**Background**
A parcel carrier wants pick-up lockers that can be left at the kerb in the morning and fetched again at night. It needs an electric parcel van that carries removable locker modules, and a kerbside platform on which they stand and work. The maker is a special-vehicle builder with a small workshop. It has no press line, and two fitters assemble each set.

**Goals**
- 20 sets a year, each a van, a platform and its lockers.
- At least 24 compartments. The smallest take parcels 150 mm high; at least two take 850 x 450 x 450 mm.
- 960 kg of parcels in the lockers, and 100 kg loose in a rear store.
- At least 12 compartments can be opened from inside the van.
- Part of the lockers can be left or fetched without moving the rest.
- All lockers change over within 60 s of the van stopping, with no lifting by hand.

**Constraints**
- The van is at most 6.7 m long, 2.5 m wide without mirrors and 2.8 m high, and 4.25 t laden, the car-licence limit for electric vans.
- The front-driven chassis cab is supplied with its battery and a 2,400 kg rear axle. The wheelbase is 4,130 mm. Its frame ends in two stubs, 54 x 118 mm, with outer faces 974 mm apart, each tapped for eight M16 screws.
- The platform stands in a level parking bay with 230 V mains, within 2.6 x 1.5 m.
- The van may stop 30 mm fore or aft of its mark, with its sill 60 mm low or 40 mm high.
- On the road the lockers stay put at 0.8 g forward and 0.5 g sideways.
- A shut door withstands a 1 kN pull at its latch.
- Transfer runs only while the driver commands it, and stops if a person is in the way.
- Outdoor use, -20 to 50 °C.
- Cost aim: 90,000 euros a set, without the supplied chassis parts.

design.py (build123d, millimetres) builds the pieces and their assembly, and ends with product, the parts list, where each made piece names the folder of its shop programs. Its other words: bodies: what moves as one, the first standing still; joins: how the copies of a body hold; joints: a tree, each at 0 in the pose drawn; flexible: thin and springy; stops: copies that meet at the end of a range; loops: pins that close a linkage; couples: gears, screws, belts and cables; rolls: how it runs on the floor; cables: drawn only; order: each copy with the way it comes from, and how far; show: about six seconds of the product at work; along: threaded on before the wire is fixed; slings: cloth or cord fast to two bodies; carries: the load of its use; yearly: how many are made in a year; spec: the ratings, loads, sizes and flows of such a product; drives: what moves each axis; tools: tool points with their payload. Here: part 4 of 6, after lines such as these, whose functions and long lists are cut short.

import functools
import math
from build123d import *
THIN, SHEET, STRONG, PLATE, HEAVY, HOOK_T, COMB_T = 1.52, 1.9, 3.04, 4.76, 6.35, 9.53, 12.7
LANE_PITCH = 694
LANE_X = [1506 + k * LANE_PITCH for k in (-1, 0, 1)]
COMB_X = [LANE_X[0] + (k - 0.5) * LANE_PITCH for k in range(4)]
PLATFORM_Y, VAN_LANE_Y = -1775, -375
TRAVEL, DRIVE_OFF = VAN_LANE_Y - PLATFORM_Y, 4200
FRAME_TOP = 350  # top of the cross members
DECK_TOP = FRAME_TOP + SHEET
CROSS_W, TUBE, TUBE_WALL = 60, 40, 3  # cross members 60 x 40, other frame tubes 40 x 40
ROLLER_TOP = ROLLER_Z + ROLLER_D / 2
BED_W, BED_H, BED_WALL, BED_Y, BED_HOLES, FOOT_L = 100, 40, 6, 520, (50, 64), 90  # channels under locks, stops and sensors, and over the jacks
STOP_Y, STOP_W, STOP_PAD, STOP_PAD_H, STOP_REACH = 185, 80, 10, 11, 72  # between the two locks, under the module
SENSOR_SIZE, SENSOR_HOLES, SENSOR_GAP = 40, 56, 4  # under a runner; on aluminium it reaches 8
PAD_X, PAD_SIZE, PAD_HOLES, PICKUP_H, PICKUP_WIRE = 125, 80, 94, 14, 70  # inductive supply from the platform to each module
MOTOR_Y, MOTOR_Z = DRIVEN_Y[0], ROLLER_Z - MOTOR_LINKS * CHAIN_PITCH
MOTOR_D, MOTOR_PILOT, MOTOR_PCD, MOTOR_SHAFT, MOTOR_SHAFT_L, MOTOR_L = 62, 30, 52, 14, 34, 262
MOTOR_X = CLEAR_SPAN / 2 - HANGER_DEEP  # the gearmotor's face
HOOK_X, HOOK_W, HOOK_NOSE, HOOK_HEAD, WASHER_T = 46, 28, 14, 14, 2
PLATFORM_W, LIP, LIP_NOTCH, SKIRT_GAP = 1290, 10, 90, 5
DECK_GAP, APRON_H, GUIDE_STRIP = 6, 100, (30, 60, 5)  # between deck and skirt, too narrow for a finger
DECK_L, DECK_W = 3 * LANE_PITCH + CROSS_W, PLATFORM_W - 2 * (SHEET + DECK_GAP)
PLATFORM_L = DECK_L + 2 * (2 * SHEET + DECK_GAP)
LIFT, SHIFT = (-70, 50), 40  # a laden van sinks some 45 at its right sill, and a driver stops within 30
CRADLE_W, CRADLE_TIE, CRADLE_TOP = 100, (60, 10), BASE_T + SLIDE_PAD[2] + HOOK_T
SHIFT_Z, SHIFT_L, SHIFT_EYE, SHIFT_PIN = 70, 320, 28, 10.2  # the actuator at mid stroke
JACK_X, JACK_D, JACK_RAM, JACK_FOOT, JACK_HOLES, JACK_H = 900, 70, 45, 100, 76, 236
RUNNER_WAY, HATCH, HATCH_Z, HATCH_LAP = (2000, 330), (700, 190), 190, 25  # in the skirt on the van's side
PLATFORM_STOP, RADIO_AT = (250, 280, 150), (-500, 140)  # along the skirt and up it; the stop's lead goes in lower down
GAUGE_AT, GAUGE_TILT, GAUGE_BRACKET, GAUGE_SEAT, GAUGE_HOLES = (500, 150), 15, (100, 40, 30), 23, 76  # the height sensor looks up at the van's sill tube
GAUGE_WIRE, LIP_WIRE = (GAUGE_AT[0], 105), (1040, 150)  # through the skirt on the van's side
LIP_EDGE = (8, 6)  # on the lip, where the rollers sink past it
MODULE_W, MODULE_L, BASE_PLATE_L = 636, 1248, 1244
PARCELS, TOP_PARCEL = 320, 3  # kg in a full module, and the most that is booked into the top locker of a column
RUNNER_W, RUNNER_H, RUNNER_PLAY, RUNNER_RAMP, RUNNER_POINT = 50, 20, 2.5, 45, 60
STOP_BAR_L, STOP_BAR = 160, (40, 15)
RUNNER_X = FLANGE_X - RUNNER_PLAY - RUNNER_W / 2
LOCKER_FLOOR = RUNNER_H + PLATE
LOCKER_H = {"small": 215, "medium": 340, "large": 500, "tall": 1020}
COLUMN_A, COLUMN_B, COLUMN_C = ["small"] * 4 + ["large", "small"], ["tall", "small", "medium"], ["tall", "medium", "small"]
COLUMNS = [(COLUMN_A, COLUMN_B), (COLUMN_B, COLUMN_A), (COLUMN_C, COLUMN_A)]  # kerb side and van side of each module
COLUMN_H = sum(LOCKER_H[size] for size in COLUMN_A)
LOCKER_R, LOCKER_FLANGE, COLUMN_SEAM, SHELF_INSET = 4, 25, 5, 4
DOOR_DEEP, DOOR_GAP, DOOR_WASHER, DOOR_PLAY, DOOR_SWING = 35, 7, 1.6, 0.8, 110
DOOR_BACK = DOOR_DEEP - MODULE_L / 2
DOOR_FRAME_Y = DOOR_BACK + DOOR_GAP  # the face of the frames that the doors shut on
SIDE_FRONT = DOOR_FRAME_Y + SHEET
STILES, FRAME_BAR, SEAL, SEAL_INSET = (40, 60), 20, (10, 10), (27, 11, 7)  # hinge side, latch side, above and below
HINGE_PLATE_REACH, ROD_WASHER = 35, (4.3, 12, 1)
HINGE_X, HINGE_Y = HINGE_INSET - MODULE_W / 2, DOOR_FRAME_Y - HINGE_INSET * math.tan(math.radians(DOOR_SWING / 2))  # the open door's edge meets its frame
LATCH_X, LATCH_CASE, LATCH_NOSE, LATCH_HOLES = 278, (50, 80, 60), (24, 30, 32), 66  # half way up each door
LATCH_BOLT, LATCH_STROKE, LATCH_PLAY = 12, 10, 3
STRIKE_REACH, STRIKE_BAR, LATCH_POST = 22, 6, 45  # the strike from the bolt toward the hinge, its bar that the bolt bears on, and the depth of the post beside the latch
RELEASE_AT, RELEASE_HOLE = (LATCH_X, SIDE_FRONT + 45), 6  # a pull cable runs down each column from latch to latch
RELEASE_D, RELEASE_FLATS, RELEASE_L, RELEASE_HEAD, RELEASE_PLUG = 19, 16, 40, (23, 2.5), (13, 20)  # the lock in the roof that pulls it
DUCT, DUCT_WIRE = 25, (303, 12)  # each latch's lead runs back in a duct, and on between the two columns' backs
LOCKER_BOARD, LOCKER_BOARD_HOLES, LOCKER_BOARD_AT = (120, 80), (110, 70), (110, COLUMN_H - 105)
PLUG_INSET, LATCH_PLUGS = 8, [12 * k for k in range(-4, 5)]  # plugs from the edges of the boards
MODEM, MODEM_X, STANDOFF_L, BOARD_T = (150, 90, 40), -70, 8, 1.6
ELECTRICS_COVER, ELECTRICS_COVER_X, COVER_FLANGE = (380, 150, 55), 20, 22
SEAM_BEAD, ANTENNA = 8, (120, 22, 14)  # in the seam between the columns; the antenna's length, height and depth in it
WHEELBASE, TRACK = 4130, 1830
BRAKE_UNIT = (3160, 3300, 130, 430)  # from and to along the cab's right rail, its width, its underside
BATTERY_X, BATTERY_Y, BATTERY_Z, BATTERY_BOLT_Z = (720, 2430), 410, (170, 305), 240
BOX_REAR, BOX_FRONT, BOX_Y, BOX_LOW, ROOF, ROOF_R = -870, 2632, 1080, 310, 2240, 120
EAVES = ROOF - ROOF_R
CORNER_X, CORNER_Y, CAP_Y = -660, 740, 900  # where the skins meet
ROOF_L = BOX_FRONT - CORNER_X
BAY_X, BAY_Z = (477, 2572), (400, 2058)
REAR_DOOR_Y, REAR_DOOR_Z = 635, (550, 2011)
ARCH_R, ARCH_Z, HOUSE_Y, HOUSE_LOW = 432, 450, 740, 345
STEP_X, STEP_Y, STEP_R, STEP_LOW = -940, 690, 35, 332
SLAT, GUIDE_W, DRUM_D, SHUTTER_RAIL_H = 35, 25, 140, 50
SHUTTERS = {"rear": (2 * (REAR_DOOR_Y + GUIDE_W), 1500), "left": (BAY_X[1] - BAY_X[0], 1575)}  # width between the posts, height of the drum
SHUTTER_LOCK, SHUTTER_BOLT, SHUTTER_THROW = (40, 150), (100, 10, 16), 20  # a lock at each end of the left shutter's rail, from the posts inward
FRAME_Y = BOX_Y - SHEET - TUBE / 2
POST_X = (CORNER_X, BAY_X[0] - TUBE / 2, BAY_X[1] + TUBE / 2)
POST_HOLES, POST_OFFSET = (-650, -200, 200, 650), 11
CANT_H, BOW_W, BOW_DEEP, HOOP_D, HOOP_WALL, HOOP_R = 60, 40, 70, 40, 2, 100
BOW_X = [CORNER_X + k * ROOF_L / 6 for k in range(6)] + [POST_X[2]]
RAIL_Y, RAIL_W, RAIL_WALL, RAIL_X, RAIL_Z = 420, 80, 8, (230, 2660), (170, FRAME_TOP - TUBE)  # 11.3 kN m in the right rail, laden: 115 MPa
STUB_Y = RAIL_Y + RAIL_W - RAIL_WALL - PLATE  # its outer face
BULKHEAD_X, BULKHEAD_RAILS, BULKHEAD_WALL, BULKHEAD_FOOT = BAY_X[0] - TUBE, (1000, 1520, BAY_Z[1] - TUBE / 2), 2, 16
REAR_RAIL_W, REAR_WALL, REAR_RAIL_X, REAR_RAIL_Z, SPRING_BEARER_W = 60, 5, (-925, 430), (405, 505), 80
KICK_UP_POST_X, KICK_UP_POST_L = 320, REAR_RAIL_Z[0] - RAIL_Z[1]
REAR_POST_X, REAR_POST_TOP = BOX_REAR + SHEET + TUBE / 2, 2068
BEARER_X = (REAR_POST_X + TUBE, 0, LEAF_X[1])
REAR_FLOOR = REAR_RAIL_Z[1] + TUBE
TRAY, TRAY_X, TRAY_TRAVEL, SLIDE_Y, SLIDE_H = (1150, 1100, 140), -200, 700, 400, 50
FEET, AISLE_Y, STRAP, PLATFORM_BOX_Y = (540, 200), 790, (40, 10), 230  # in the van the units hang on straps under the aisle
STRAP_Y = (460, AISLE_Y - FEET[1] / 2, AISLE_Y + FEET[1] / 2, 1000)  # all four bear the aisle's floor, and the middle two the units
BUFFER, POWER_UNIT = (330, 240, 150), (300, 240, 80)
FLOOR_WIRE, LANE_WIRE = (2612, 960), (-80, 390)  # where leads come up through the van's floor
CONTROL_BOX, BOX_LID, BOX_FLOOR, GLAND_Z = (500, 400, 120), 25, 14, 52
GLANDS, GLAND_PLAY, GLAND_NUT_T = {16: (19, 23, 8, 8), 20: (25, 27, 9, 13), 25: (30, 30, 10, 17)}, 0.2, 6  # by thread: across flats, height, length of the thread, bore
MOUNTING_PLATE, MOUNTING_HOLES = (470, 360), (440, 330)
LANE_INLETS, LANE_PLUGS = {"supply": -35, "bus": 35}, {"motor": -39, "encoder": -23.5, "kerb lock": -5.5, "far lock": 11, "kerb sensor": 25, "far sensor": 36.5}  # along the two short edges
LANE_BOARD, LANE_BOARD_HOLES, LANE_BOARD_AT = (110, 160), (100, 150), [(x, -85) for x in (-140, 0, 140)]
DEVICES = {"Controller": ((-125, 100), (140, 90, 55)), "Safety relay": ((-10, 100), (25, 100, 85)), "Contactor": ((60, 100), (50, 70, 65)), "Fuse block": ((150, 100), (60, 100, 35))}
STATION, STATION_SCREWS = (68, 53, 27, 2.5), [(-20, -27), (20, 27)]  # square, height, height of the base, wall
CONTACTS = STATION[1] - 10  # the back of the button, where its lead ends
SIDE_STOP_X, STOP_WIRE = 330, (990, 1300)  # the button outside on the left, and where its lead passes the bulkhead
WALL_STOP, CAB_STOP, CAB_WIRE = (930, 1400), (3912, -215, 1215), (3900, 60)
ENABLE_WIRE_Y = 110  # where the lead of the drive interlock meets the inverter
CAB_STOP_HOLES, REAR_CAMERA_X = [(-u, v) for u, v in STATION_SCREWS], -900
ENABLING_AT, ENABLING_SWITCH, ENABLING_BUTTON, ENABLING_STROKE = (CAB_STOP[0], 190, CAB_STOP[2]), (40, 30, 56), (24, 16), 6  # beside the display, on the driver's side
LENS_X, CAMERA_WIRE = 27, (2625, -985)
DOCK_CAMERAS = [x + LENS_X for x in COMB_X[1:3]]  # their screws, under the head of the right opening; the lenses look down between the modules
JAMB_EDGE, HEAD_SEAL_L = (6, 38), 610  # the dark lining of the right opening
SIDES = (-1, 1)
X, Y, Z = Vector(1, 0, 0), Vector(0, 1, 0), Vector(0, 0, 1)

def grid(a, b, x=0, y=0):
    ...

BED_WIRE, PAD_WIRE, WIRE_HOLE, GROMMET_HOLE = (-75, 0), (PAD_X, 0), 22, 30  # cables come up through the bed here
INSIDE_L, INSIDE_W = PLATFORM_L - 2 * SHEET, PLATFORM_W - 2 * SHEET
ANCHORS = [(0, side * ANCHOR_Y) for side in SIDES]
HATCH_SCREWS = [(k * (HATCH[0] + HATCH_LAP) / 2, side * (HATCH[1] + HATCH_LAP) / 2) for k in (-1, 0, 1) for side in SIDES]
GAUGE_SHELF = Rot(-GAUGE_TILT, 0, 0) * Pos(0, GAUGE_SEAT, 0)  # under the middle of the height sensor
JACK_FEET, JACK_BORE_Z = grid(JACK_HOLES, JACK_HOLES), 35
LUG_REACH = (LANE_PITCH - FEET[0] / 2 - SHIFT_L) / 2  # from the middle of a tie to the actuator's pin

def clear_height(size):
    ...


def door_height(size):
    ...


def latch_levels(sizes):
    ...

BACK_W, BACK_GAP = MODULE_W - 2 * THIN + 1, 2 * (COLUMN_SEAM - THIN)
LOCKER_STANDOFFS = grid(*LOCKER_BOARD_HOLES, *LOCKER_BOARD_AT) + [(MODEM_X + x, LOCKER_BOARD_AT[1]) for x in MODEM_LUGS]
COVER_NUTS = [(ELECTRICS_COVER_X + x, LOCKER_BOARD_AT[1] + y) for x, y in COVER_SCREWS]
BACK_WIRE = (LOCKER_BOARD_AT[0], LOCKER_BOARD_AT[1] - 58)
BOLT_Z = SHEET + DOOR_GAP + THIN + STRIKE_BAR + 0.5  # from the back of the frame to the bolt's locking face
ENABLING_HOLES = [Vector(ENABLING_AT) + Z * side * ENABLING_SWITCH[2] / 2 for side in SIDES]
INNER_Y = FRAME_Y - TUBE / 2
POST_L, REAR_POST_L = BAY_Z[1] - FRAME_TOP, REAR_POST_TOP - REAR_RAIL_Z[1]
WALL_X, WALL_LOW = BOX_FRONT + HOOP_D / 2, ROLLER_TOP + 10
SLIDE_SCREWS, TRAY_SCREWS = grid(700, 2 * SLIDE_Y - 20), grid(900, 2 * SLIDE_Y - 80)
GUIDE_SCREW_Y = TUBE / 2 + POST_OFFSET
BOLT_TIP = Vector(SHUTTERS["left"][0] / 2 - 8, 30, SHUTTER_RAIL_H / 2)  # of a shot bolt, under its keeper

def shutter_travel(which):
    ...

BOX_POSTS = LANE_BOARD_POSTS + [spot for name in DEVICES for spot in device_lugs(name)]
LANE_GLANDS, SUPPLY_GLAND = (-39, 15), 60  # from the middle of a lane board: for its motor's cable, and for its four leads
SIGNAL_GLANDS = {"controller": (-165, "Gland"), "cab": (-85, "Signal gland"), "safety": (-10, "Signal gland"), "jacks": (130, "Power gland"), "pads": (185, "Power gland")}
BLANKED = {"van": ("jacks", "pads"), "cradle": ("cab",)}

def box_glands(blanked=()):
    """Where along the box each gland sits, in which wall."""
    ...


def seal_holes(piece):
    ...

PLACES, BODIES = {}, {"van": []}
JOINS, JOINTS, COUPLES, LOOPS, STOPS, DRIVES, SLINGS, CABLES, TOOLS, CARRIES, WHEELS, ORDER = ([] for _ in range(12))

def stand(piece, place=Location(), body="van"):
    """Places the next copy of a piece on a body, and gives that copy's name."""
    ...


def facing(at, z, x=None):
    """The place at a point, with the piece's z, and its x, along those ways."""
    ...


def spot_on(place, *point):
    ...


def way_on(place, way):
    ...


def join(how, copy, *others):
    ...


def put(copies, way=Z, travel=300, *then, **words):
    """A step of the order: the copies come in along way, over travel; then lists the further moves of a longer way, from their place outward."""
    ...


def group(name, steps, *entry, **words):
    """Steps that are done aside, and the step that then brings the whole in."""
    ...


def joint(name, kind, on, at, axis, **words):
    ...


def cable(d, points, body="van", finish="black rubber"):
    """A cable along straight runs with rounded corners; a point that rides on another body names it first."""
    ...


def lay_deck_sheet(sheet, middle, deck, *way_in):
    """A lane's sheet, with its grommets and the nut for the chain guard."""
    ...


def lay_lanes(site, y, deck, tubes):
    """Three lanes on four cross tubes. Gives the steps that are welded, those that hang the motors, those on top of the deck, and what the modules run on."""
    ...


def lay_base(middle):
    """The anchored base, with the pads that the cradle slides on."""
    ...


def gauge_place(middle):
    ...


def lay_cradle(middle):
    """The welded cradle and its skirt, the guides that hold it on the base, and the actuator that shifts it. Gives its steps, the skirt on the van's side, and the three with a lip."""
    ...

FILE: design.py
def lay_deck(middle):
    """Four jacks on the cradle, and the deck with its lanes on their rams."""
    steps, jacks, bolts = [], [], []
    for x, y in grid(2 * JACK_X, 2 * BED_Y):
        place = Location(middle + Vector(x, y, CRADLE_TOP), (0, 0, math.copysign(90, x)))
        jacks.append([stand("Jack", place, "cradle"), stand("Jack ram", place, "deck")])
        steps += [put(jacks[-1], Z, 400), put([stand("Screw M8x16", place * Pos(*spot, 8), "cradle") for spot in JACK_FEET], Z, 40)]
        bolts.append(stand("Screw M12x25", Pos(middle + Vector(x, y, FRAME_TOP)), "deck"))
    apron_z = FRAME_TOP - APRON_H / 2
    longs = [stand("Platform long tube", Pos(middle + Vector(0, side * (DECK_W - TUBE) / 2, apron_z)), "deck") for side in SIDES]
    crosses = [stand("Platform cross tube", Location((x, PLATFORM_Y, FRAME_TOP - TUBE / 2), (0, 0, 90)), "deck") for x in COMB_X]
    for tube in crosses:
        join("weld", tube, *longs)
    welded, below, above, lanes = lay_lanes("platform", PLATFORM_Y, "deck", crosses)
    strips, strip_z = [], FRAME_TOP - APRON_H + GUIDE_STRIP[1] / 2 + 2
    for k, side in enumerate(SIDES):
        apron = stand("Deck apron", facing(middle + Vector(side * DECK_L / 2, 0, apron_z), X * side, Y), "deck")
        join("weld", apron, crosses[-k], *longs)
        welded.append(put(apron, X * side, 60))
        for way, across, reach, spread, on in ((X, Y, DECK_L / 2 + SHEET, DECK_W / 2 - 47, apron), (Y, X, DECK_W / 2, DECK_L / 2 - 26, longs[k])):
            pair = [stand("Guide strip", facing(middle + way * side * reach + across * end * spread + Z * strip_z, way * side, across), "deck") for end in SIDES]
            join("glue", on, *pair)
            strips.append(put(pair, way * side, 20))
    steps += [*group("deck frame", [put(longs), put(crosses), *welded, *below, *strips], Z, 400), put(bolts, Z, 80)]
    for k, x in enumerate(LANE_X):
        sheet = stand("Platform deck", Pos(x, PLATFORM_Y, FRAME_TOP), "deck")
        join("glue", sheet, *longs, *crosses[k:k + 2])
        steps += [*lay_deck_sheet(sheet, Vector(x, PLATFORM_Y), "deck"), put([stand("Deck plug", Pos(x, PLATFORM_Y + y, DECK_TOP), "deck") for _, y in ANCHORS], Z, 20)]
    joint("deck", "slide", "cradle", middle + Vector(-JACK_X, -BED_Y, CRADLE_TOP + JACK_H), Z, range=list(LIFT))
    DRIVES.append({"joint": "deck", "by": jacks[0], "rated": 32000, "peak": 38000, "speed": 7, "brake": True})  # the four jacks of 8 kN run in step; in mid transfer the two on the van's side bear 7 kN each
    return steps + above, lanes

def lay_platform():
    """It stands at the level of the road, in a parking bay. The van backs in along a line, on its cameras, and drives off forward: so its mirror never passes the modules."""
    middle = Vector(LANE_X[1], PLATFORM_Y, 0)
    joint("dock", "slide", "van", middle, -X, range=[0, DRIVE_OFF], loose=True)
    steps = lay_base(middle)
    cradle, van_side, lipped = lay_cradle(middle)
    steps += cradle + lay_platform_electrics(middle)
    deck, lanes = lay_deck(middle)
    wall = facing(middle + Vector(0, PLATFORM_W / 2, HATCH_Z), Y, -X)
    hatch, screws = stand("Service hatch", wall, "cradle"), [stand("Screw M5x8", wall * Pos(*spot, SHEET), "cradle") for spot in HATCH_SCREWS]
    radio, *grommets = [stand(piece, facing(middle + Vector(x, PLATFORM_W / 2, z), Y, X), "cradle") for piece, (x, z) in (("Safety radio", RADIO_AT), ("Lead grommet", GAUGE_WIRE), ("Lead grommet", LIP_WIRE))]
    edge, shelf = stand("Lip edge", Pos(middle + Z * DECK_TOP), "cradle"), gauge_place(middle) * GAUGE_SHELF * Pos(0, 0, SHEET)
    join("glue", van_side, radio)
    join("glue", edge, *lipped)
    gauge = [stand("Height sensor", shelf, "cradle"), [stand("Screw M5x12", shelf * Pos(side * GAUGE_HOLES / 2, 0, 4), "cradle") for side in SIDES]]
    return steps + deck + [put(hatch, Y, 10), put(screws, Y, 20), put([radio, *grommets], Y, 10), *[put(copies, way_on(shelf, Z), 60) for copies in gauge], put(edge, Z, 100)], lanes


def lay_column(module, name, place, sizes, base, back):
    """A stack of lockers that faces -y of its place. Gives its back and shelves, the steps that weld it, those that fit its latches, and those that hang its doors."""
    out, right = way_on(place, -Y), way_on(place, X)

    def front(x, y, z):
        return place * facing((x, y, z), -Y, X)

    back = stand(back, front(0, THIN - COLUMN_SEAM, LOCKER_FLOOR), module)
    cover = stand("Hook cover", place * Pos(0, -BED_Y + 4, LOCKER_FLOOR), module)
    join("weld", base, back, cover)
    welded, latches, doors, shelves, z = [put(back, Z, 50), put(cover, Z, 50)], [], [], [base], LOCKER_FLOOR
    for k, size in enumerate(sizes, 1):
        title, door_name, bolt_name, level = size.capitalize(), f"{name} door {k}", f"{name} latch {k}", z + clear_height(size) / 2
        sides = [stand(f"{title} locker side", place * Location((side * MODULE_W / 2, (SIDE_FRONT - COLUMN_SEAM) / 2, z), (0, 0, 90 + 90 * side)), module) for side in SIDES]
        frame = stand(f"{title} door frame", front(0, SIDE_FRONT, z), module)
        upright = stand(f"{title} latch post", place * facing((MODULE_W / 2 - STILES[1], SIDE_FRONT, z), X, Y), module)
        shelves.append(stand("Locker roof" if k == len(sizes) else "Locker shelf", place * Pos(0, 0, z + clear_height(size)), module))
        for piece in (*sides, frame, upright):
            join("weld", piece, *shelves[-2:])
        join("weld", frame, *sides, upright)
        join("weld", back, shelves[-1])
        welded += [put(sides, Z, 50), put(frame, out, 50), put(upright, Z, 50), put(shelves[-1], Z, 50)]

        at, pivot = front(LATCH_X, SIDE_FRONT, level), place * Pos(HINGE_X, HINGE_Y, z)
        latch, bolt = stand("Latch", at, module), stand("Latch bolt", at, bolt_name)
        screws = [stand("Screw M4x10", at * Pos(0, side * LATCH_HOLES / 2, SHEET), module) for side in SIDES]
        duct = stand("Lead duct", front((MODULE_W - DUCT) / 2 - THIN, -COLUMN_SEAM, level), module)
        seal = stand(f"{title} door seal", front(0, DOOR_FRAME_Y, z), module)
        join("glue", duct, sides[1])
        join("glue", seal, frame)
        latches += [put([latch, bolt], -out, LATCH_POST + LATCH_NOSE[2] + 3, right * -80, out * 250), put(screws, out, 20), put(duct, -right, 80, out * 700), put(seal, out, 60)]

        door, liner = stand(f"{title} locker door", pivot * Pos(0, 0, DOOR_WASHER), door_name), stand(f"{title} door liner", front(0, DOOR_BACK, z), door_name)
        plates = [stand("Hinge plate", pivot * Pos(0, 0, DOOR_WASHER + up), door_name) for up in (THIN, door_height(size) - THIN - PLATE)]
        strike = stand("Door strike", place * Pos(LATCH_X, DOOR_BACK - THIN, level - LATCH_NOSE[1] / 2 - LATCH_PLAY), door_name)
        join("weld", door, liner, *plates, strike)
        join("weld", liner, strike)
        under, over = [stand("Hinge washer", pivot * Pos(0, 0, up), module) for up in (0, DOOR_WASHER + door_height(size))]
        doors += [put(under, out, 40), {"group": door_name, "steps": [put(door), put([*plates, strike], -out, 40), put(liner, -out, 20)]}, put("@" + door_name, out, 60, aside={bolt: [0, 0, LATCH_STROKE]}), put(over, out, 40)]
        joint(bolt_name, "slide", module, spot_on(at, 0, 0, BOLT_Z + LATCH_BOLT / 2), Z, range=[0, LATCH_STROKE])
        joint(door_name, "hinge", module, pivot.position, -Z, range=[0, DOOR_SWING], after={bolt_name: LATCH_STROKE}, holds_by=[bolt, strike])
        DRIVES.append({"joint": bolt_name, "by": [latch, bolt], "rated": 120, "peak": 200, "speed": 20})  # against its spring and a tall door's seal the bolt needs up to 95 N
        z += LOCKER_H[size]
    pin = stand("Hinge rod", place * Pos(HINGE_X, HINGE_Y, RUNNER_H), module)
    doors.append(put(pin, Z, COLUMN_H + 20))
    for up, way in ((z, Z), (RUNNER_H, -Z)):
        end = place * facing((HINGE_X, HINGE_Y, up), way)
        doors += [put(stand("Rod washer", end, module), way, 10), put(stand("Security screw", end * Pos(0, 0, ROD_WASHER[2]), module), way, 20)]
    roof, key = place * Pos(*RELEASE_AT, z), name + " release"
    lock, held = [stand("Release lock", roof, module), stand("Release plug", roof, key)], stand("Release nut", roof * Pos(0, 0, -SHEET - 3), module)
    joint(key, "hinge", module, roof.position, -Z, range=[0, 90])
    ends = [LOCKER_FLOOR + level + side * LATCH_CASE[1] / 2 for level in latch_levels(sizes) for side in SIDES] + [z - RELEASE_L]
    for low, high in zip(ends[1::2], ends[2::2]):  # the pull cable in its sheath, from the lock to each latch's release lever in turn
        cable(4, [spot_on(place, *RELEASE_AT, high), spot_on(place, *RELEASE_AT, low)], module, "grey plastic")
    return back, shelves, welded, [put(lock, Z, RELEASE_L + 10), put(held, -Z, RELEASE_L, out * -20, right * -80, out * 220), *latches], doors


def lay_module_electrics(module, place, back):
    """Board and modem on the back of the top locker, under a cover. Gives the steps before the second column is welded on, and those after."""
    wall = place * facing((0, -COLUMN_SEAM, LOCKER_FLOOR), -Y, X)
    posts = [stand("Standoff", wall * Pos(*spot, -THIN), module) for spot in LOCKER_STANDOFFS]
    nuts = [stand("Clinch nut M4", wall * Location((*spot, -THIN), (180, 0, 0)), module) for spot in COVER_NUTS]
    join("press", back, *posts, *nuts)
    units = [stand(piece, wall * Pos(x, LOCKER_BOARD_AT[1], STANDOFF_L - THIN), module) for piece, x in (("Locker board", LOCKER_BOARD_AT[0]), ("Locker modem", MODEM_X))]
    screws = [stand("Screw M3x6", wall * Pos(*spot, STANDOFF_L - THIN + BOARD_T), module) for spot in LOCKER_STANDOFFS]
    cover = stand("Electrics cover", wall * Pos(ELECTRICS_COVER_X, LOCKER_BOARD_AT[1], 0), module)
    locks = [stand("Security screw", wall * Pos(*spot, THIN), module) for spot in COVER_NUTS]
    return [put(posts, Y, 10), put(nuts, Y, 10)], [put(units, -Y, 700), put(screws, -Y, 20), put(cover, -Y, 700), put(locks, -Y, 20)]


def lay_module(n, lane, far_pad):
    module, place = f"module {n}", Pos(LANE_X[n - 1], PLATFORM_Y, ROLLER_TOP)
    base = stand("Module base", place * Pos(0, 0, RUNNER_H), module)
    runners = [stand("Runner", place * Location((side * RUNNER_X, 0, 0), (0, 0, 90 - 90 * side)), module) for side in SIDES]
    bar = stand("Stop bar", place * Pos(0, STOP_Y + STOP_BAR[0] / 2, RUNNER_H - STOP_BAR[1] / 2), module)
    join("weld", base, *runners, bar)
    board_back, shelves, *kerb = lay_column(module, module + " kerb", place, COLUMNS[n - 1][0], base, "Board back")
    other_back, _, *inner = lay_column(module, module + " inner", place * Rot(0, 0, 180), COLUMNS[n - 1][1], base, "Column back")
    pressed, fitted = lay_module_electrics(module, place, board_back)
    bead = stand("Seam bead", place * facing((0, BACK_GAP / 2, LOCKER_FLOOR), -Y, X), module)
    antenna = stand("Antenna", place * facing((0, BACK_GAP / 2 - 0.1, LOCKER_FLOOR + COLUMN_H - ANTENNA[2]), -Y, X), module)
    pickup = stand("Charging pickup", place * Pos(PAD_X, BED_Y, RUNNER_H), module)
    join("glue", bead, board_back, other_back, antenna)
    join("glue", pickup, base)
    steps = [put(base), put(runners, -Z, 30), put(bar, -Z, 30), *kerb[0], *pressed, *inner[0], *kerb[1], *inner[1], *fitted,
             put(pickup, -Z, 30), {"put": [bead], "in_place": "poured"}, put(antenna, Z, 30), *kerb[2], *inner[2]]
    wire_module(module, place, COLUMNS[n - 1])
    rollers, pad = lane
    joint(module, "slide", "deck", place.position, Y, range=[0, TRAVEL], after={"dock": 0}, lifts_off=True)
    STOPS.extend([{"joint": module, "at": 0, "between": [bar, pad]}, {"joint": module, "at": TRAVEL, "between": [bar, far_pad]}])
    COUPLES.append({"follows": rollers[1][0], "drive": module, "between": [rollers[1][1], runners[0]], "friction": True})
    TOOLS.append({"on": base, "at": list(place.position + Z * (LOCKER_FLOOR + COLUMN_H / 2)), "payload_kg": PARCELS})
    CARRIES.append({"on": [base], "newtons": 10 * PARCELS})
    if n == 1:  # the floor of the large locker, with its share by volume of what the light top lockers leave
        heavy_h = 2 * COLUMN_H - sum(LOCKER_H[sizes[-1]] for sizes in COLUMNS[0])
        CARRIES.append({"on": [shelves[COLUMN_A.index("large")]], "newtons": round(10 * (PARCELS - 2 * TOP_PARCEL) * LOCKER_H["large"] / heavy_h, -1)})
    return group(module, steps, Z, 200)


def bolt_down(seat, body):
    """Four M8 screws through a unit's straps, into the platform's ties or the van's straps."""
    return put([stand("Screw M8x12", seat * Pos(*spot, 3), body) for spot in grid(*FEET)], way_on(seat, Z), 25)


def lay_gland(piece, place, body, travel=15, *way_in):
    out, held = way_on(place, Z), "Single gland nut" if piece == "Single gland" else "Gland nut"
    return [put(stand(piece, place, body), out, travel, *way_in), put(stand(held, place * Pos(0, 0, -SHEET - GLAND_NUT_T), body), -out, 10)]


def lay_control_box(seat, body):
    """Three lane boards, controller, safety relay, contactor and fuses on a plate in a sealed enclosure."""
    up, floor = way_on(seat, Z), seat * Pos(0, 0, BOX_FLOOR)
    box, cover, plate = stand("Control box", seat, body), stand("Control box cover", seat, body), stand("Mounting plate", floor, body)
    posts = [stand("Standoff", floor * Pos(*spot, 0), body) for spot in BOX_POSTS]
    join("press", plate, *posts)
    fitted = [stand("Lane board", floor * Pos(*at, STANDOFF_L), body) for at in LANE_BOARD_AT] + [stand(name, floor * Pos(*at, STANDOFF_L), body) for name, (at, _) in DEVICES.items()]
    screws = [stand("Screw M3x6", floor * Pos(*spot, STANDOFF_L + BOARD_T), body) for spot in BOX_POSTS]
    fixings = [stand("Screw M5x8", floor * Pos(*spot, SHEET), body) for spot in grid(*MOUNTING_HOLES)]
    glands = [step for x, side, piece in box_glands(BLANKED[body]) for step in lay_gland(piece, seat * facing((x, side * CONTROL_BOX[1] / 2, GLAND_Z), Y * side, X), body)]
    cable(12, [spot_on(floor, x, 95, 28) for x in (85, 120)], body)  # from the contactor to the switched fuses
    inside = [[(-55, 125, 40), (-22.5, 125, 40)], [(2.5, 100, 45), (35, 100, 45)], [(85, 125, 30), (120, 125, 30)]]  # controller to relay, relay to contactor, and the contactor's live side to the standing fuses
    inside += [[(150, 130, 43), (150, 130, 84), (2.5, 130, 84)], [(170, 115, 43), (170, 115, 84), (150, 36, 84), (-70, 36, 84), (-90, 80, 84), (-90, 80, 63)]]  # from these to relay and controller
    inside += [[(135 + 15 * k, 50, 28), (135 + 15 * k, 30 - 6 * k, 28), (x + LANE_INLETS["supply"], 30 - 6 * k, 28), (x + LANE_INLETS["supply"], -8, 20)] for k, (x, _) in enumerate(LANE_BOARD_AT)]  # 24 V to each board
    inside += [[(-170 + 15 * k, 55, 45), (-170 + 15 * k, 30 - 6 * k, 45), (x + LANE_INLETS["bus"], 30 - 6 * k, 45), (x + LANE_INLETS["bus"], -8, 20)] for k, (x, _) in enumerate(LANE_BOARD_AT[::-1])]  # CAN
    for points in inside:
        cable(5, [spot_on(floor, *p) for p in points], body)
    filled = group(body + " mounting plate", [put(plate), put(posts, -up, 10), put(fitted, up, 150), put(screws, up, 20)], up, 150)
    return [*group(body + " control box", [put(box), *filled, put(fixings, up, 120), *glands, put(cover, up, 150)], up, 200), bolt_down(seat, body)]


# The cables of a lane side by side in the floor's grommet: diameter, across, up
LANE_CABLES = {"motor": (9, 0, -5), "kerb lock": (5, -6.5, 2), "far lock": (5, 6.5, 2), "kerb sensor": (4, -2.2, 6.5), "far sensor": (4, 2.2, 6.5)}


def lane_tails(seat, n, what):
    """From the terminals of lane board n out through its glands: the motor's cable has one to itself, each lead a hole in the other's seal."""
    (x, y), wall, k = LANE_BOARD_AT[n], -CONTROL_BOX[1] / 2, list(LANE_CABLES).index(what)
    u, v = seal_holes("Gland")[k % 4] if k else (0, 0)
    plug, across = (x + LANE_PLUGS[what], y - LANE_BOARD[1] / 2 + PLUG_INSET, BOX_FLOOR + STANDOFF_L + 12), x + LANE_GLANDS[k > 0] + u
    return [spot_on(seat, *p) for p in (plug, (across, wall + 28, GLAND_Z + v), (across, wall - 45, GLAND_Z + v))]


def signal_tail(seat, gland, k, device):
    """From a device in the box out through hole k of a gland's seal."""
    ((x, y), (w, length, _)), (at, piece) = DEVICES[device], SIGNAL_GLANDS[gland]
    (u, v), wall, face, start = seal_holes(piece)[k], CONTROL_BOX[1] / 2, y + length / 2, min(max(at, x - w / 2 + 12), x + w / 2 - 12)
    z = GLAND_Z + v
    rise = -10 if device == "Fuse block" else 35 * (start != at)
    inside = [(start + u, face, z + rise), (start + u, face + 6, z + rise), (at + u, wall - 34, z)] if rise else [(at + u, face, z)]
    return [spot_on(seat, *p) for p in (*inside, (at + u, wall + 56 + 4 * k, z))]


def supply_tail(seat):
    """From outside through the supply's gland to the contactor."""
    ((_, y), (_, length, _)), wall = DEVICES["Contactor"], CONTROL_BOX[1] / 2
    return [spot_on(seat, SUPPLY_GLAND, along, GLAND_Z) for along in (wall + 82, wall + 20, y + length / 2)]


def lane_ends(x, y, what, low=0):
    """The last points of a lane's cable: to the gearmotor's cap under the deck, or to a lock or sensor on it."""
    if what == "motor":
        end = x + MOTOR_X - MOTOR_L
        return [(end - 70, y + MOTOR_Y + low, MOTOR_Z), (end - 70, y + MOTOR_Y, MOTOR_Z), (end, y + MOTOR_Y, MOTOR_Z)]
    side = -1 if "kerb" in what else 1
    if "lock" in what:
        return [(x - 70, y + side * (BED_Y - 76), DECK_TOP + 46), (x - 30, y + side * (BED_Y - 76), DECK_TOP + 46), (x - 10, y + side * (BED_Y - 76), DECK_TOP + 41)]
    return [(x - RUNNER_X + 90, y + side * BED_Y, DECK_TOP + 35), (x - RUNNER_X + SENSOR_SIZE / 2, y + side * BED_Y, DECK_TOP + 35)]


def lay_platform_electrics(middle):
    seat, supply = [Pos(middle + Vector(0, side * PLATFORM_BOX_Y, CRADLE_TOP)) for side in SIDES[::-1]]
    along, high, lead = PLATFORM_STOP
    button = middle + Vector(PLATFORM_L / 2, -along, high)
    low = button + Z * (lead - high)
    steps = [*lay_control_box(seat, "cradle"), put(stand("Mains supply", supply, "cradle"), Z, 400), bolt_down(supply, "cradle"),
             put(stand("Lead grommet", facing(low, X), "cradle"), X, 10), *lay_wall_stop("platform stop button", facing(button, X, Y), SHEET, "cradle", "Screw M4x8")]
    for n, x in enumerate(LANE_X):  # each cable hangs in a loop from the cradle to the deck
        z = FRAME_TOP - TUBE - 15 - 12 * n
        for k, (what, (d, _, _)) in enumerate(LANE_CABLES.items()):
            tail, y = lane_tails(seat, n, what), PLATFORM_Y - 58 - 7 * k
            loop = [(tail[-1].X, y, tail[-1].Z), (tail[-1].X + 200, y, 130), ("deck", (tail[-1].X + 200, y, z)), ("deck", (x + BED_WIRE[0] - 8 + 4 * k, y, z))]
            hole = Vector(x + BED_WIRE[0] + (4 if "lock" in what else -5), PLATFORM_Y + (-BED_Y if "kerb" in what else BED_Y), 0)
            run = lane_ends(x, PLATFORM_Y, what, 120) if what == "motor" else [hole + Z * z, hole + Z * (DECK_TOP + 35), *lane_ends(x, PLATFORM_Y, what)["sensor" in what:]]
            cable(d, [*tail, *loop, *[("deck", p) for p in run]], "cradle")
        z = FRAME_TOP - TUBE - 8 - 6 * n
        for d, tail, bed in ((5, signal_tail(seat, "pads", n, "Fuse block"), BED_Y), (4, signal_tail(seat, "safety", 3 + n, "Safety relay"), -BED_Y)):  # to the lane's charging pad, and to its radar
            turn, hole = tail[-1] + Vector(220, 0, -tail[-1].Z), Vector(x + PAD_X, PLATFORM_Y + bed, 0)
            run = [(hole.X, turn.Y, z)] if bed > 0 else [(x - 110, turn.Y, z), (x - 110, hole.Y - 30, z), (hole.X, hole.Y - 30, z)]
            loop = [turn + Vector(-220, 0, 170), turn + Z * 170, ("deck", turn + Z * z)]
            cable(d, [*tail, *loop, *[("deck", p) for p in (*run[:-1], (hole.X - math.copysign(60, hole.X - turn.X), run[-1][1], z), hole + Z * z, hole + Z * DECK_TOP)]], "cradle")
    feed = supply_tail(seat)
    cable(12, [supply.position + Vector(p) for p in ((150, 0, GLAND_Z), (330, 0, GLAND_Z))] + [feed[0] + X * (330 - SUPPLY_GLAND), *feed], "cradle")
    ground = supply.position + Vector(-560, 0, -CRADLE_TOP)  # mains, from the duct in the ground, with a loop for the shift
    cable(10, [supply.position + Vector(-150, 0, 45), supply.position + Vector(-330, 0, 45), supply.position + Vector(-400, 0, 130), ("dock", ground + Z * 160), ("dock", ground + Z * 5)], "cradle")

    def driver(i, j, across=0, up=20):
        """A plug on the driver of a jack."""
        return middle + Vector(i * (JACK_X - 110), j * BED_Y + across, CRADLE_TOP + up)

    for k, (i, j) in enumerate(grid(2, 2)):  # 24 V to each jack, from a switched fuse of its own
        tail, plug = signal_tail(seat, "jacks", k, "Fuse block"), driver(i, j)
        y, z, x = PLATFORM_Y + BED_Y + 22 + 7 * k, 105 + 8 * k, middle.X + i * (680 + 5 * j)
        cable(6, [*tail, (tail[-1].X, y, z), (x, y, z), (x, plug.Y, z), plug - X * i * 60, plug], "cradle")
    tail, case = signal_tail(seat, "pads", 3, "Fuse block"), middle + Vector(LUG_REACH - LANE_PITCH + 40, 0, SHIFT_Z + 40)
    cable(6, [*tail, tail[-1] + Z * 70, tail[-1] + Vector(-560, 0, 70), ("dock", case + Y * 226), ("dock", case + Y * 26)], "cradle")
    for k, i in enumerate(SIDES):  # CAN: one line from the controller to each end of the platform, and on from jack to jack
        tail, near, far = signal_tail(seat, "controller", k, "Controller"), driver(i, 1, 14, 48), driver(i, -1, 14, 48)
        y, out = PLATFORM_Y + BED_Y + 54, -X * i * 50
        cable(5, [*tail, (tail[-1].X, y, near.Z + 20), (near.X + 2 * out.X, y, near.Z + 20), near + out, near], "cradle")
        cable(5, [near - Y * 28, near - Y * 28 + out, far + out, far], "cradle")
    last = driver(-1, -1, -14, 48)
    cable(5, [last, last + X * 70, last + Vector(140, 80, 60), ("dock", case - Y * 226), ("dock", case - Y * 26)], "cradle")

    def to_skirt(tail, spot, k, beyond):
        """Along the inside of the skirt on the van's side, and out through it."""
        (x, z), y = spot, PLATFORM_Y + INSIDE_W / 2 - 64 + 4 * k
        cable(4, [*tail, (tail[-1].X, y, z), (middle.X + x, y, z), *beyond], "cradle")

    def outside(spot, out):
        return middle + Vector(spot[0], PLATFORM_W / 2 + out, spot[1])

    shelf, lip = gauge_place(middle) * GAUGE_SHELF, (PLATFORM_L + 2 * LIP - LIP_EDGE[0]) / 2
    to_skirt(signal_tail(seat, "controller", 2, "Controller"), GAUGE_WIRE, 0, [outside(GAUGE_WIRE, 5), outside(GAUGE_WIRE, 16), spot_on(shelf, 0, 0, -18), spot_on(shelf, 0, 0, SHEET)])
    for k, (gland, hole, device) in enumerate((("controller", 3, "Controller"), ("safety", 0, "Safety relay"))):
        spot = (RADIO_AT[0], RADIO_AT[1] - 2.5 + 5 * k)
        to_skirt(signal_tail(seat, gland, hole, device), spot, 1 + k, [outside(spot, 0)])
    end = (lip, DECK_TOP + LIP_EDGE[1] / 2)
    to_skirt(signal_tail(seat, "safety", 2, "Safety relay"), LIP_WIRE, 3, [outside(LIP_WIRE, 22), outside((LIP_WIRE[0], 250), 12), outside((lip, end[1] - 30), 24), outside(end, 24), outside(end, LIP)])
    tail = signal_tail(seat, "safety", 1, "Safety relay")
    cable(4, [*tail, tail[-1] + Z * (lead - tail[-1].Z), (middle.X + 640, tail[-1].Y, lead), (middle.X + 640, low.Y, lead), low + X * 4, low + X * STATION[2] / 2, button + X * STATION[2] / 2, button + X * CONTACTS], "cradle")
    return steps


def lay_stop_station(name, place, body, screw, *way_in, **words):
    out = way_on(place, Z)
    base, lid, collar = [stand(f"Stop station {part}", place, body) for part in ("base", "lid", "collar")]
    head, screws = stand("Stop station head", place, name), [stand(screw, place * Pos(*spot, STATION[3]), body) for spot in STATION_SCREWS]
    joint(name, "slide", body, spot_on(place, 0, 0, 92), -out, range=[0, 5])
    entry = stand("Station gland", place * facing((0, -STATION[0] / 2, STATION[2] / 2), -Y, X), body)
    return group(name + " base", [put(base), put(entry, way_on(place, -Y), 15)], out, 400, *way_in, **words) + [put(copies, out, 400, *way_in, **words) for copies in (screws, [lid, collar, head])]


def lay_wall_stop(name, place, wall, body="van", screw="Screw M4x10"):
    nuts = [stand("Nut M4", place * Location((*spot, -wall), (180, 0, 0)), body) for spot in STATION_SCREWS]
    *base, screws, top = lay_stop_station(name, place, body, screw)
    return [*base, screws, put(nuts, way_on(place, -Z), 15), top]


def lay_cab_controls():
    """Stop button and enabling switch; they go in through the open door."""
    way_in, door = Y * -1200, {copy: [0, -800, 0] for copy in BODIES["right cab door"]}
    place = facing(ENABLING_AT, -X, Z)
    switch = [stand("Enabling switch", place), stand("Enabling button", place, "enabling button")]
    screws = [stand("Screw M5x12", facing(spot - X * 4, -X)) for spot in ENABLING_HOLES]
    joint("enabling button", "slide", "van", spot_on(place, 0, 0, ENABLING_SWITCH[1]), X, range=[0, ENABLING_STROKE])
    return [*lay_stop_station("cab stop button", facing(CAB_STOP, -X, -Y), "van", "Screw M4x10", way_in, aside=door), *[put(copies, -X, 400, way_in + Y * -400, aside=door) for copies in (switch, screws)]]


def hanging(x):
    """The seat of a unit under the aisle, upside down."""
    return Location((x, AISLE_Y, FRAME_TOP - STRAP[1]), (0, 180, 0))


def lay_van_units():
    """Buffer battery, converter and control box under the floor, where the lockers' doors swing clear of them."""
    battery, converter, seat = map(hanging, LANE_X)
    steps = [put(stand("Buffer battery", battery), -Z, 200), bolt_down(battery, "van"), put(stand("Converter", converter), -Z, 200), bolt_down(converter, "van"), *lay_control_box(seat, "van")]
    rail, over = RAIL_Y + RAIL_W, FRAME_TOP - TUBE / 2
    for n, x in enumerate(LANE_X):  # back beside the rail, over it, up through the floor, then down the lane under the rollers
        for k, (what, (d, across, up)) in enumerate(LANE_CABLES.items()):
            tail, hole, z = lane_tails(seat, 2 - n, what), Vector(x + LANE_WIRE[0] + across, LANE_WIRE[1] + up, 0), DECK_TOP + 8
            y, along = rail + 16 + 6 * n, x + (-88, -78, -70, -104, -98)[k]
            tail[-1] = Vector(tail[-1].X, y, tail[-1].Z)
            run = [(hole.X, y, tail[-1].Z), (hole.X, y, over + up), hole + Z * (over + up), hole + Z * (DECK_TOP + 34), (along, hole.Y - 50, DECK_TOP + 34), (along, hole.Y - 110, z)]
            if what == "motor":
                hole = Vector(x + BED_WIRE[0], VAN_LANE_Y - BED_Y, 0)
                run += [(along, hole.Y + 75, z), hole + Vector(0, 25, DECK_TOP + 45), hole + Z * (DECK_TOP + 25), hole + Z * MOTOR_Z, *lane_ends(x, VAN_LANE_Y, what, -BED_Y - MOTOR_Y)[1:]]
            else:
                ends = lane_ends(x, VAN_LANE_Y, what)
                run += [(along, ends[0][1] + 12, z), *ends]
            cable(d, tail + run)

    for y in (-60, -30):  # traction battery to inverter, and to the converter
        cable(16, [(BATTERY_X[1], y, 250), (3500, y, 250), (3780, y, 470), (3990, y, 490), (4030, y, 560), (4080, y, 575)], finish="orange rubber")
    inlet, outlet = spot_on(converter, -150, 0, 45), spot_on(converter, 150, 0, 45)
    cable(8, [(BATTERY_X[1], 380, 250), (2465, 380, 250), (2465, 380, over), (2465, rail + 30, over), (2465, rail + 30, 225), (inlet.X + 80, rail + 30, 225), (inlet.X + 80, inlet.Y, 225), inlet + X * 80, inlet], finish="orange rubber")
    for y in (-40, 130):  # coolant between radiator and drive
        cable(24, [(4880, y * 2.6, 850), (4760, y * 2.6, 850), (4700, y, 460), (WHEELBASE + 120, y, 465), (WHEELBASE + 95, y, 465)])
    plugs, feed = [spot_on(battery, -BUFFER[0] / 2 - 20, y, 60) for y in (0, 70)], supply_tail(seat)
    cable(12, [outlet, outlet - X * 120, plugs[0] + X * 100, plugs[0]])
    cable(12, [plugs[1], plugs[1] + X * 80, (plugs[1].X + 80, feed[0].Y, feed[0].Z), *feed])
    return steps


def lay_van_sensors(frame):
    """Stop buttons, light barrier, switching edges, cameras and radio, with their leads, and the leads to the cab."""
    seat, hole, floor, under = hanging(LANE_X[2]), Vector(FLOOR_WIRE), DECK_TOP + 8, FRAME_TOP - TUBE
    steps = lay_gland("Signal gland", Pos(*FLOOR_WIRE, DECK_TOP), "van", 400, X * -500)
    steps += [put(stand("Lead grommet", Pos(*CAMERA_WIRE, DECK_TOP)), Z, 400, X * -500), put(stand("Lead grommet", facing((BULKHEAD_X + THIN, *STOP_WIRE), X)), X, 400)]

    def inside(k, points):
        """From the safety relay up through the gland in the floor."""
        tail, up = signal_tail(seat, "safety", k, "Safety relay"), hole + Vector(seal_holes("Signal gland")[k])
        low = tail[-1].Z - 32
        cable(4, [*tail, tail[-1] + Vector(40, 0, -32), (up.X, tail[-1].Y, low), up + Z * low, up + Z * (floor + 65), *points])

    def outside(gland, k, device, points):
        tail, drop, x = signal_tail(seat, gland, k, device), 16 * (gland == "cab"), 2500 - 20 * (gland == "cab") - 5 * k
        cable(4, [*tail, tail[-1] + Vector(40, 0, -drop), (x, tail[-1].Y, tail[-1].Z - drop), *points])

    def over_rails(k):
        """Across the van, in front of the last cross member."""
        x = COMB_X[3] + CROSS_W / 2 + 12 + 5 * k
        return [Vector(p) for p in ((x - 90, 920, under - 20), (x, 900, under - 20), (x, 800, under + 20), (x, -800, under + 20), (x, -900, under - 20))]

    front = WALL_X - STATION[2] / 2
    inside(0, [(front, WALL_STOP[0], floor + 130), (front, *WALL_STOP), (WALL_X - CONTACTS, *WALL_STOP)])
    (y, z), wall = STOP_WIRE, BOX_Y + STATION[2] / 2
    inside(1, [(hole.X - 70, y, floor + 65), (hole.X - 130, y, floor), (BAY_X[0] + 25, y, floor), (BAY_X[0] + 25, y, z), (SIDE_STOP_X, y, z), (SIDE_STOP_X, BOX_Y + 4, z), (SIDE_STOP_X, wall, z), (SIDE_STOP_X, wall, WALL_STOP[1]),
               (SIDE_STOP_X, BOX_Y + CONTACTS, WALL_STOP[1])])
    mid, edge = FRAME_TOP + POST_L / 2, BAY_Z[0] + 30
    for k, way in enumerate((1, -1)):  # the light barrier spans the left opening, where people step into the bay; switching edges line the right one, where the modules pass
        x, jamb = POST_X[k + 1], BAY_X[k]
        strip = facing((x, INNER_Y, mid), -Y, Z)
        screws = [stand("Screw M5x12", strip * Pos(z, 0, 4)) for z in POST_HOLES[::2]]
        switch = stand("Jamb edge", facing((jamb, -FRAME_Y, sum(BAY_Z) / 2), X * way, Z))
        join("glue", switch, frame[-1]["posts"][k + 1])
        steps += [put(copies, -Y, 60, X * way * 100) for copies in (stand("Light barrier", strip), screws)] + [put(switch, X * way, 60)]
        back = [(hole.X - 70, 1005, floor + 65), (hole.X - 130, 1005, floor), (x + 50, 1005, floor)] * (way > 0)
        inside(2 + k, [*back, (x, INNER_Y - 22, floor + 110), (x, INNER_Y - 22, mid + POST_HOLES[0] + 15)])
        run = [(hole.X + 5 * k, 880, floor + 65), (hole.X + 5 * k, 800, floor), (hole.X + 5 * k, 22 - INNER_Y, floor)]
        run += [(hole.X, 22 - INNER_Y, floor + 100), (jamb + way * 3, 22 - INNER_Y, floor + 100)] if way < 0 else []
        inside(4 + k, [*run, (jamb + way * 3, 15 - INNER_Y, edge), (jamb + way * 3, JAMB_EDGE[1] / 2 - FRAME_Y, edge)] if way < 0 else
               [(hole.X - 70, 975, floor + 65), (hole.X - 130, 975, floor), (jamb + 30, 975, floor), (jamb + 30, 15 - INNER_Y, floor), (jamb + 3, 15 - INNER_Y, edge + 20), (jamb + 3, JAMB_EDGE[1] / 2 - FRAME_Y, edge + 20)])
    for k, x in enumerate(DOCK_CAMERAS):  # each lead comes up through the floor, climbs the front post and runs back along the cant rail
        eye = facing((x, -FRAME_Y, BAY_Z[1]), -Z, -X)
        steps += [put(stand("Camera", eye), -Z, 40), put(stand("Screw M5x12", eye * Pos(0, 0, 4)), -Z, 40)]
        plug, up, y, top = spot_on(eye, LENS_X, 14, 11), Vector(CAMERA_WIRE) + Y * (4 * k - 2), 3 + 5 * k - INNER_Y, BAY_Z[1] + 8
        outside("controller", k, "Controller", [*over_rails(k), up + Z * (under - 20), up + Z * (floor + 130), (POST_X[2], y, floor + 220), (POST_X[2], y, top), (plug.X + 60, y, top), plug + Y * 26, plug])
    seals = [stand("Head seal", facing((x, -FRAME_Y, BAY_Z[1]), -Z, X)) for x in LANE_X]
    join("glue", frame[-1]["cant"], *seals)
    radio = stand("Safety radio", facing((LANE_X[1] + RADIO_AT[0], -FRAME_Y, under), -Z, X))
    join("glue", radio, frame[-1]["sill"])
    for k, device in enumerate(("Safety relay", "Controller")):  # back inside the right sill
        plug, across, y = Vector(LANE_X[1] + RADIO_AT[0] + 20 - 40 * k, 18 - FRAME_Y, under - 11), over_rails(2 + k), 25 + 5 * k - INNER_Y
        outside("cab", k, device, [*across, (across[-1].X, y, plug.Z), (plug.X, y, plug.Z), plug])
    rear, beside = stand("Camera", facing((REAR_CAMERA_X, -LENS_X, STEP_LOW), -Z, Y)), RAIL_Y + RAIL_W + 16
    join("glue", rear, frame["step"])
    outside("controller", 2, "Controller", [(2475, 600, 240), (2440, beside, 240), (170, beside, 240), (150, 300, 300), (120, 300, 440), (-700, 300, 440), (-780, 0, 321), (REAR_CAMERA_X + 14, 0, 321)])
    stop, grip, screen = Vector(CAB_STOP), Vector(ENABLING_AT) - Vector(20, 0, ENABLING_SWITCH[0] / 2), Vector(3927, 0, 1150)
    ends = [("cab", 2, "Safety relay", [stop + Vector(-STATION[2] / 2, 0, -150), stop - X * STATION[2] / 2, stop - X * CONTACTS]),
            ("controller", 3, "Controller", [screen + Vector(-20, 0, -70), screen]), ("cab", 3, "Safety relay", [grip - Z * 110, grip])]

    def to_cab(k):
        """Forward beside the left rail, to where the leads cross under it."""
        return [(2500, 930 + 6 * k, 275), (2800, 600 + 6 * k, 285), (3400 + 6 * k, 600 + 6 * k, 400)]

    for k, (gland, way, device, end) in enumerate(ends, -1):  # up through the cab's floor to the stop button, the display and the enabling switch
        x, y = CAB_WIRE[0], CAB_WIRE[1] + 6 * k
        outside(gland, way, device, [*to_cab(k), (3500 + 6 * k, y, 420), (x, y, 470), (x, y, 1000), *end])
    brake, y = Vector(sum(BRAKE_UNIT[:2]) / 2, -STUB_Y - BRAKE_UNIT[2] / 2, BRAKE_UNIT[3]), ENABLE_WIRE_Y
    outside("cab", 4, "Safety relay", [*to_cab(2), (3512, y, 420), (3780, y, 470), (3990, y, 490), (4030, y, 560), (4080, y, 575)])  # to the inverter's drive enable
    outside("cab", 5, "Safety relay", [*to_cab(-2), (3388, brake.Y, 400), (brake.X, brake.Y, 400), brake])  # from the parking brake's switch
    return steps + [put([rear, radio], -Z, 30), put(seals, -Z, 30), *lay_wall_stop("aisle stop button", facing((WALL_X, *WALL_STOP), -X, -Y), THIN)]

def wire_module(module, place, columns):
    """Every lead but the one from modem to board leaves the cover through the back, and runs between the two backs: to a latch's duct, to the pickup, or to the antenna."""
    x, z = LOCKER_BOARD_AT[0], LOCKER_FLOOR + LOCKER_BOARD_AT[1]
    wall, hole = -COLUMN_SEAM - 18, Vector(BACK_WIRE[0], 0, LOCKER_FLOOR + BACK_WIRE[1])

    def lead(d, points):
        cable(d, [place.position + Vector(p) for p in points], module)

    lead(5, [(MODEM_X + MODEM[0] / 2, wall, z), (x - LOCKER_BOARD[0] / 2 + 5, wall, z)])
    for d, across, run in ((4, 2, [(PICKUP_WIRE, 0, hole.Z - 200), (PICKUP_WIRE, 0, RUNNER_H - 7), (PAD_X, 0, RUNNER_H - 7), (PAD_X, BED_Y - PAD_SIZE / 2, RUNNER_H - 7)]),
                           (3, -2, [(0, 0, hole.Z), (0, 0, LOCKER_FLOOR + COLUMN_H - ANTENNA[2])])):
        way, plug = hole + Vector(across, 0, 0), Vector(MODEM_X + 30 - 5 * across, wall - 8, z - MODEM[1] / 2)
        lead(d, [plug, (plug.X, plug.Y, way.Z - across), (way.X, plug.Y, way.Z - across), way - Z * across, *run])
    for turn, sizes in zip(SIDES[::-1], columns):
        for k, level in enumerate(latch_levels(sizes)):
            way = hole + Vector(7.5, 0, 0).rotate(Axis.Y, 90 - turn * (15 + 30 * k))
            plug, duct = Vector(x + LATCH_PLUGS[-1 - k if turn > 0 else k], wall, z - LOCKER_BOARD[1] / 2 + PLUG_INSET), Vector(turn * DUCT_WIRE[0], 0, LOCKER_FLOOR + level)
            down = turn * (DUCT_WIRE[0] - 30 - 4 * k)
            lead(3, [plug, way + Y * wall, way, (down, 0, way.Z), (down, 0, duct.Z), duct + X * turn * 3, duct + Vector(turn * 3, turn * (SIDE_FRONT + LATCH_CASE[2]), 0)])


def side_name(side):
    return "left" if side > 0 else "right"


def lay_frame():
    """The welded frame of the box. Gives its steps, its members by name, and what the lanes still need."""
    def across(piece, x, z):
        return stand(piece, Location((x, 0, z), (0, 0, 90)))

    low, floor, rail_z = FRAME_TOP - TUBE / 2, REAR_FLOOR - TUBE / 2, sum(RAIL_Z) / 2
    crosses = [across("Cross member", x, low) for x in COMB_X]
    bearers = [across(piece, x, floor) for piece, x in zip(("Floor bearer", "Floor bearer", "Spring bearer", "Cross member"), (*BEARER_X, CORNER_X))]
    straps = [stand("Unit strap", Pos(x, y, FRAME_TOP - STRAP[1])) for y in STRAP_Y for x in LANE_X]
    for k, strap in enumerate(straps):
        join("weld", strap, *crosses[k % 3:k % 3 + 2])
    bows = [stand("Roof bow", Pos(x, 0, 0)) for x in BOW_X]
    hoop = stand("Front hoop", Pos(BOX_FRONT, 0, 0))
    band = stand("Step band", Pos(0, 0, STEP_LOW + STRONG))
    plates = [stand("Step plate", Pos(0, 0, z)) for z in (REAR_RAIL_Z[1], STEP_LOW)]
    join("weld", band, *plates)
    frame, first, second = {"bearers": bearers, "bows": bows, "crosses": crosses, "straps": straps, "step": plates[1]}, [], []
    for side in SIDES:
        out = Y * side
        rail = stand("Main rail", Pos(0, side * RAIL_Y, rail_z) * Rot(90 - 90 * side, 0, 0) * Pos(0, 0, -rail_z))
        plate = stand("Kick up plate", facing((0, side * (RAIL_Y - HEAVY / 2) + HEAVY / 2, 0), -Y, X))
        rear = stand("Rear rail", Pos(sum(REAR_RAIL_X) / 2, side * (RAIL_Y + REAR_RAIL_W / 2), sum(REAR_RAIL_Z) / 2))
        stub = stand("Kick up post", facing((KICK_UP_POST_X, side * (RAIL_Y + REAR_RAIL_W / 2), RAIL_Z[1] + KICK_UP_POST_L / 2), X, Z))
        sill = stand("Sill tube", Pos(sum(POST_X[1:]) / 2, side * FRAME_Y, low))
        cant = stand("Cant rail", Pos((POST_X[0] + POST_X[2]) / 2, side * FRAME_Y, BAY_Z[1] + CANT_H / 2))
        # the tapped walls of the bay's posts look inboard on the right, and into the opening on the left
        turns = [(-out, Z), (X, Z), (-X, -Z)] if side > 0 else [(Y, Z), (Y, Z), (Y, -Z)]
        posts = [stand("Side post", facing((x, side * FRAME_Y, FRAME_TOP + POST_L / 2), *turn)) for x, turn in zip(POST_X, turns)]
        back = stand("Rear post", facing((REAR_POST_X, side * (REAR_DOOR_Y + GUIDE_W + TUBE / 2), REAR_POST_TOP - REAR_POST_L / 2), -out, Z * -side))
        gusset = stand("Corner gusset", facing((0, 0, REAR_POST_TOP + STRONG * (side < 0)), Z * side, X))
        wall = stand("Front wall", facing((WALL_X + THIN * (side < 0), 0, 0), X * side, out))
        inner = stand("Wheel house wall", facing((0, side * HOUSE_Y, 0), out, X * -side))
        house = stand("Wheel house", facing((0, side * (HOUSE_Y + THIN), 0), out, X * -side))
        for copy, others in ((rail, [plate, *crosses]), (stub, [rail, plate, rear]), (rear, [plate, *bearers, plates[0]]), (sill, [*crosses, *posts[1:]]), (cant, [*posts, *bows, gusset]), (posts[0], [bearers[3]]),
                             (back, [bearers[0], gusset]), (hoop, [posts[2], wall]), (inner, [house, *bearers[1:3]])):
            join("weld", copy, *others)
        first += [put(rail, -Z, 200), put(plate, -out, 50), put(stub, out, 100), put(rear, out, 100), put(sill, out, 100)]
        second += [put(inner, out, 400), put(house, out, 400), put(posts, out, 100), put(back, Z, 100), put(cant, Z, 100), put(gusset, Z, 100)]
        frame[side] = {"rail": rail, "sill": sill, "cant": cant, "posts": posts, "back": back, "wall": wall}
    join("weld", frame[-1]["wall"], frame[1]["wall"])
    frame["rails"] = [across("Bulkhead rail", BULKHEAD_X - TUBE / 2, z) for z in BULKHEAD_RAILS]
    for rail in frame["rails"]:
        join("weld", rail, *[frame[side]["posts"][1] for side in SIDES])
    welded, below, above, lanes = lay_lanes("van", VAN_LANE_Y, "van", crosses)
    steps = [put(crosses), *first, put(bearers), put(straps), *welded, *second, put(frame["rails"], -X, 100), put(bows), put(hoop, X, 100), put(frame[-1]["wall"], X, 100), put(frame[1]["wall"], X, 100), put(plates[0], -X, 150), put(band, -X, 150), put(plates[1], -X, 150)]
    return steps + below, frame, above, lanes


def lay_skin(frame):
    """Panels and floors are bonded with elastic polyurethane, which takes up their growth against the steel; its bed is left out"""
    bows = frame["bows"]
    rear = stand("Rear cap")
    sheets = [stand("Roof sheet", Pos(CORNER_X + (k + 0.5) * ROOF_L / 3, 0, ROOF - SHEET)) for k in range(3)]
    join("glue", rear, bows[0])
    steps = [put(rear, Z - X, 100)]
    for k, sheet in enumerate(sheets):
        join("glue", sheet, *bows[2 * k:2 * k + 3])
        steps.append(put(sheet, Z, 100))
    for side in SIDES:
        out, turn, own = Y * side, Rot(0, 0, 90 - 90 * side), frame[side]
        flat = facing((0, side * (BOX_Y - SHEET / 2) + SHEET / 2, 0), -Y, X)
        panel, pillar = stand(f"Side panel {side_name(side)}", flat), stand("Pillar panel", flat)
        sill = stand("Sill panel", Pos(sum(BAY_X) / 2, 0, 0) * turn)
        corner = stand("Corner panel", Location((0, 0, (EAVES + BOX_LOW) / 2), (90 - 90 * side, 0, 0)))
        caps = [stand("Side cap", Pos(CORNER_X + k * ROOF_L / 4, 0, 0) * turn) for k in (1, 3)]
        dome = stand(f"Corner cap {side_name(side)}")
        for copy, others in ((panel, own["posts"][:2]), (pillar, own["posts"][2:]), (sill, [own["sill"]]), (corner, [own["back"], own["posts"][0]]), (own["cant"], caps), (dome, bows[:1])):
            join("glue", copy, *others)
        if side > 0:
            way = put(stand("Lead grommet", facing((SIDE_STOP_X, BOX_Y, STOP_WIRE[1]), Y)), Y, 10)
            steps += group("left side", [put(panel), way, *lay_wall_stop("outside stop button", facing((SIDE_STOP_X, BOX_Y, WALL_STOP[1]), Y, -X), SHEET)], out, 100)
        else:
            steps.append(put(panel, out, 100))
        steps += [put(pillar, out, 100), put(sill, out, 100), put(corner, out, 100), put(caps[0], out + Z, 100), put(caps[1], out + Z, 100), put(dome, Z, 150)]
    return steps


def guide_holes(which):
    """Heights of the posts' holes in a shutter's own frame."""
    middle = REAR_POST_TOP - REAR_POST_L / 2 - REAR_DOOR_Z[0] if which == "rear" else FRAME_TOP + POST_L / 2 - BAY_Z[0] - 8
    return [middle + z for z in POST_HOLES]


def lay_shutter(which, place):
    name, title = f"{which} shutter", which.capitalize()
    inward, across = way_on(place, Y), way_on(place, X)
    guides = stand(f"{title} shutter frame", place)
    slats, rail = stand(f"{title} curtain", place), stand(f"{title} shutter rail", place, name)
    tips = {f"{name} {end} bolt": place * Location((side * BOLT_TIP.X, BOLT_TIP.Y, BOLT_TIP.Z), (0, 0, 90 - 90 * side)) for side, end in zip(SIDES, ("front", "rear")) if which == "left"}
    catch = [stand("Shutter bolt", tip, bolt) for bolt, tip in tips.items()] or [stand("Shutter catch", place, name)]
    steps = [put([guides, slats, rail, *catch], inward, 45) if which == "left" else put([guides, slats, rail, *catch], -inward, 250)]
    for side in SIDES:
        screws = [stand("Screw M5x12", place * facing((side * (SHUTTERS[which][0] / 2 - 3), GUIDE_SCREW_Y, z), X * -side)) for z in guide_holes(which)]
        steps.append(put(screws, across * -side, 60, inward * 80))
    joint(name, "slide", "van", spot_on(place, 0, 14, SHUTTER_RAIL_H / 2), Z, range=[0, shutter_travel(which)], holds_by=[rail, guides], **({"after": dict.fromkeys(tips, SHUTTER_THROW)} if tips else {}))
    for (bolt, tip), copy in zip(tips.items(), catch):
        joint(bolt, "slide", name, spot_on(tip, -SHUTTER_BOLT[0] / 2, 0, 0), way_on(tip, -X), range=[0, SHUTTER_THROW], holds_by=[copy, rail])
    STOPS.extend({"joint": name, "at": at, "between": [rail, guides]} for at in (0, shutter_travel(which)))
    join("glue", slats, rail)
    SLINGS.append([slats, "van", name])
    return steps


def lay_rear_store(frame):
    floor, seat = stand("Rear floor", Pos(0, 0, REAR_FLOOR)), Pos(TRAY_X, 0, REAR_FLOOR + STRONG)
    join("glue", floor, *frame["bearers"])
    base, carriage = stand("Tray slide", seat), stand("Tray carriage", seat, "rear tray")
    under = [stand("Screw M8x16", seat * Location((*spot, -STRONG), (180, 0, 0))) for spot in SLIDE_SCREWS]
    tray = stand("Rear tray", seat * Pos(0, 0, SLIDE_H), "rear tray")
    washers, over = [[stand(piece, seat * Pos(*spot, SLIDE_H + SHEET + rise), "rear tray") for spot in TRAY_SCREWS] for piece, rise in (("Washer M8", 0), ("Screw M8x16", WASHER_T))]
    joint("rear tray", "slide", "van", seat.position + Z * SLIDE_H / 2, -X, range=[0, TRAY_TRAVEL], after={"rear shutter": shutter_travel("rear")}, holds_by=[carriage, base])
    STOPS.extend({"joint": "rear tray", "at": at, "between": [carriage, base]} for at in (0, TRAY_TRAVEL))
    CARRIES.append({"on": [tray], "newtons": 1000})
    steps = [put(floor, Z, 400, X * 1400), put([base, carriage], Z, 300), put(under, -Z, 25), put(tray, Z, 300), put(washers, Z, 25), put(over, Z, 25)]
    lower, upper = stand("Bulkhead"), stand("Upper bulkhead", facing((BULKHEAD_X, 0, 0), X, Y))
    join("glue", lower, frame["crosses"][0], *frame["rails"][:2])
    join("glue", upper, *frame["rails"][1:])
    return steps + [put(lower, Z, 80, X * 100, Y * (2 * BOX_Y + 50)), put(upper, X, 100, Y * (2 * BOX_Y + 50))]
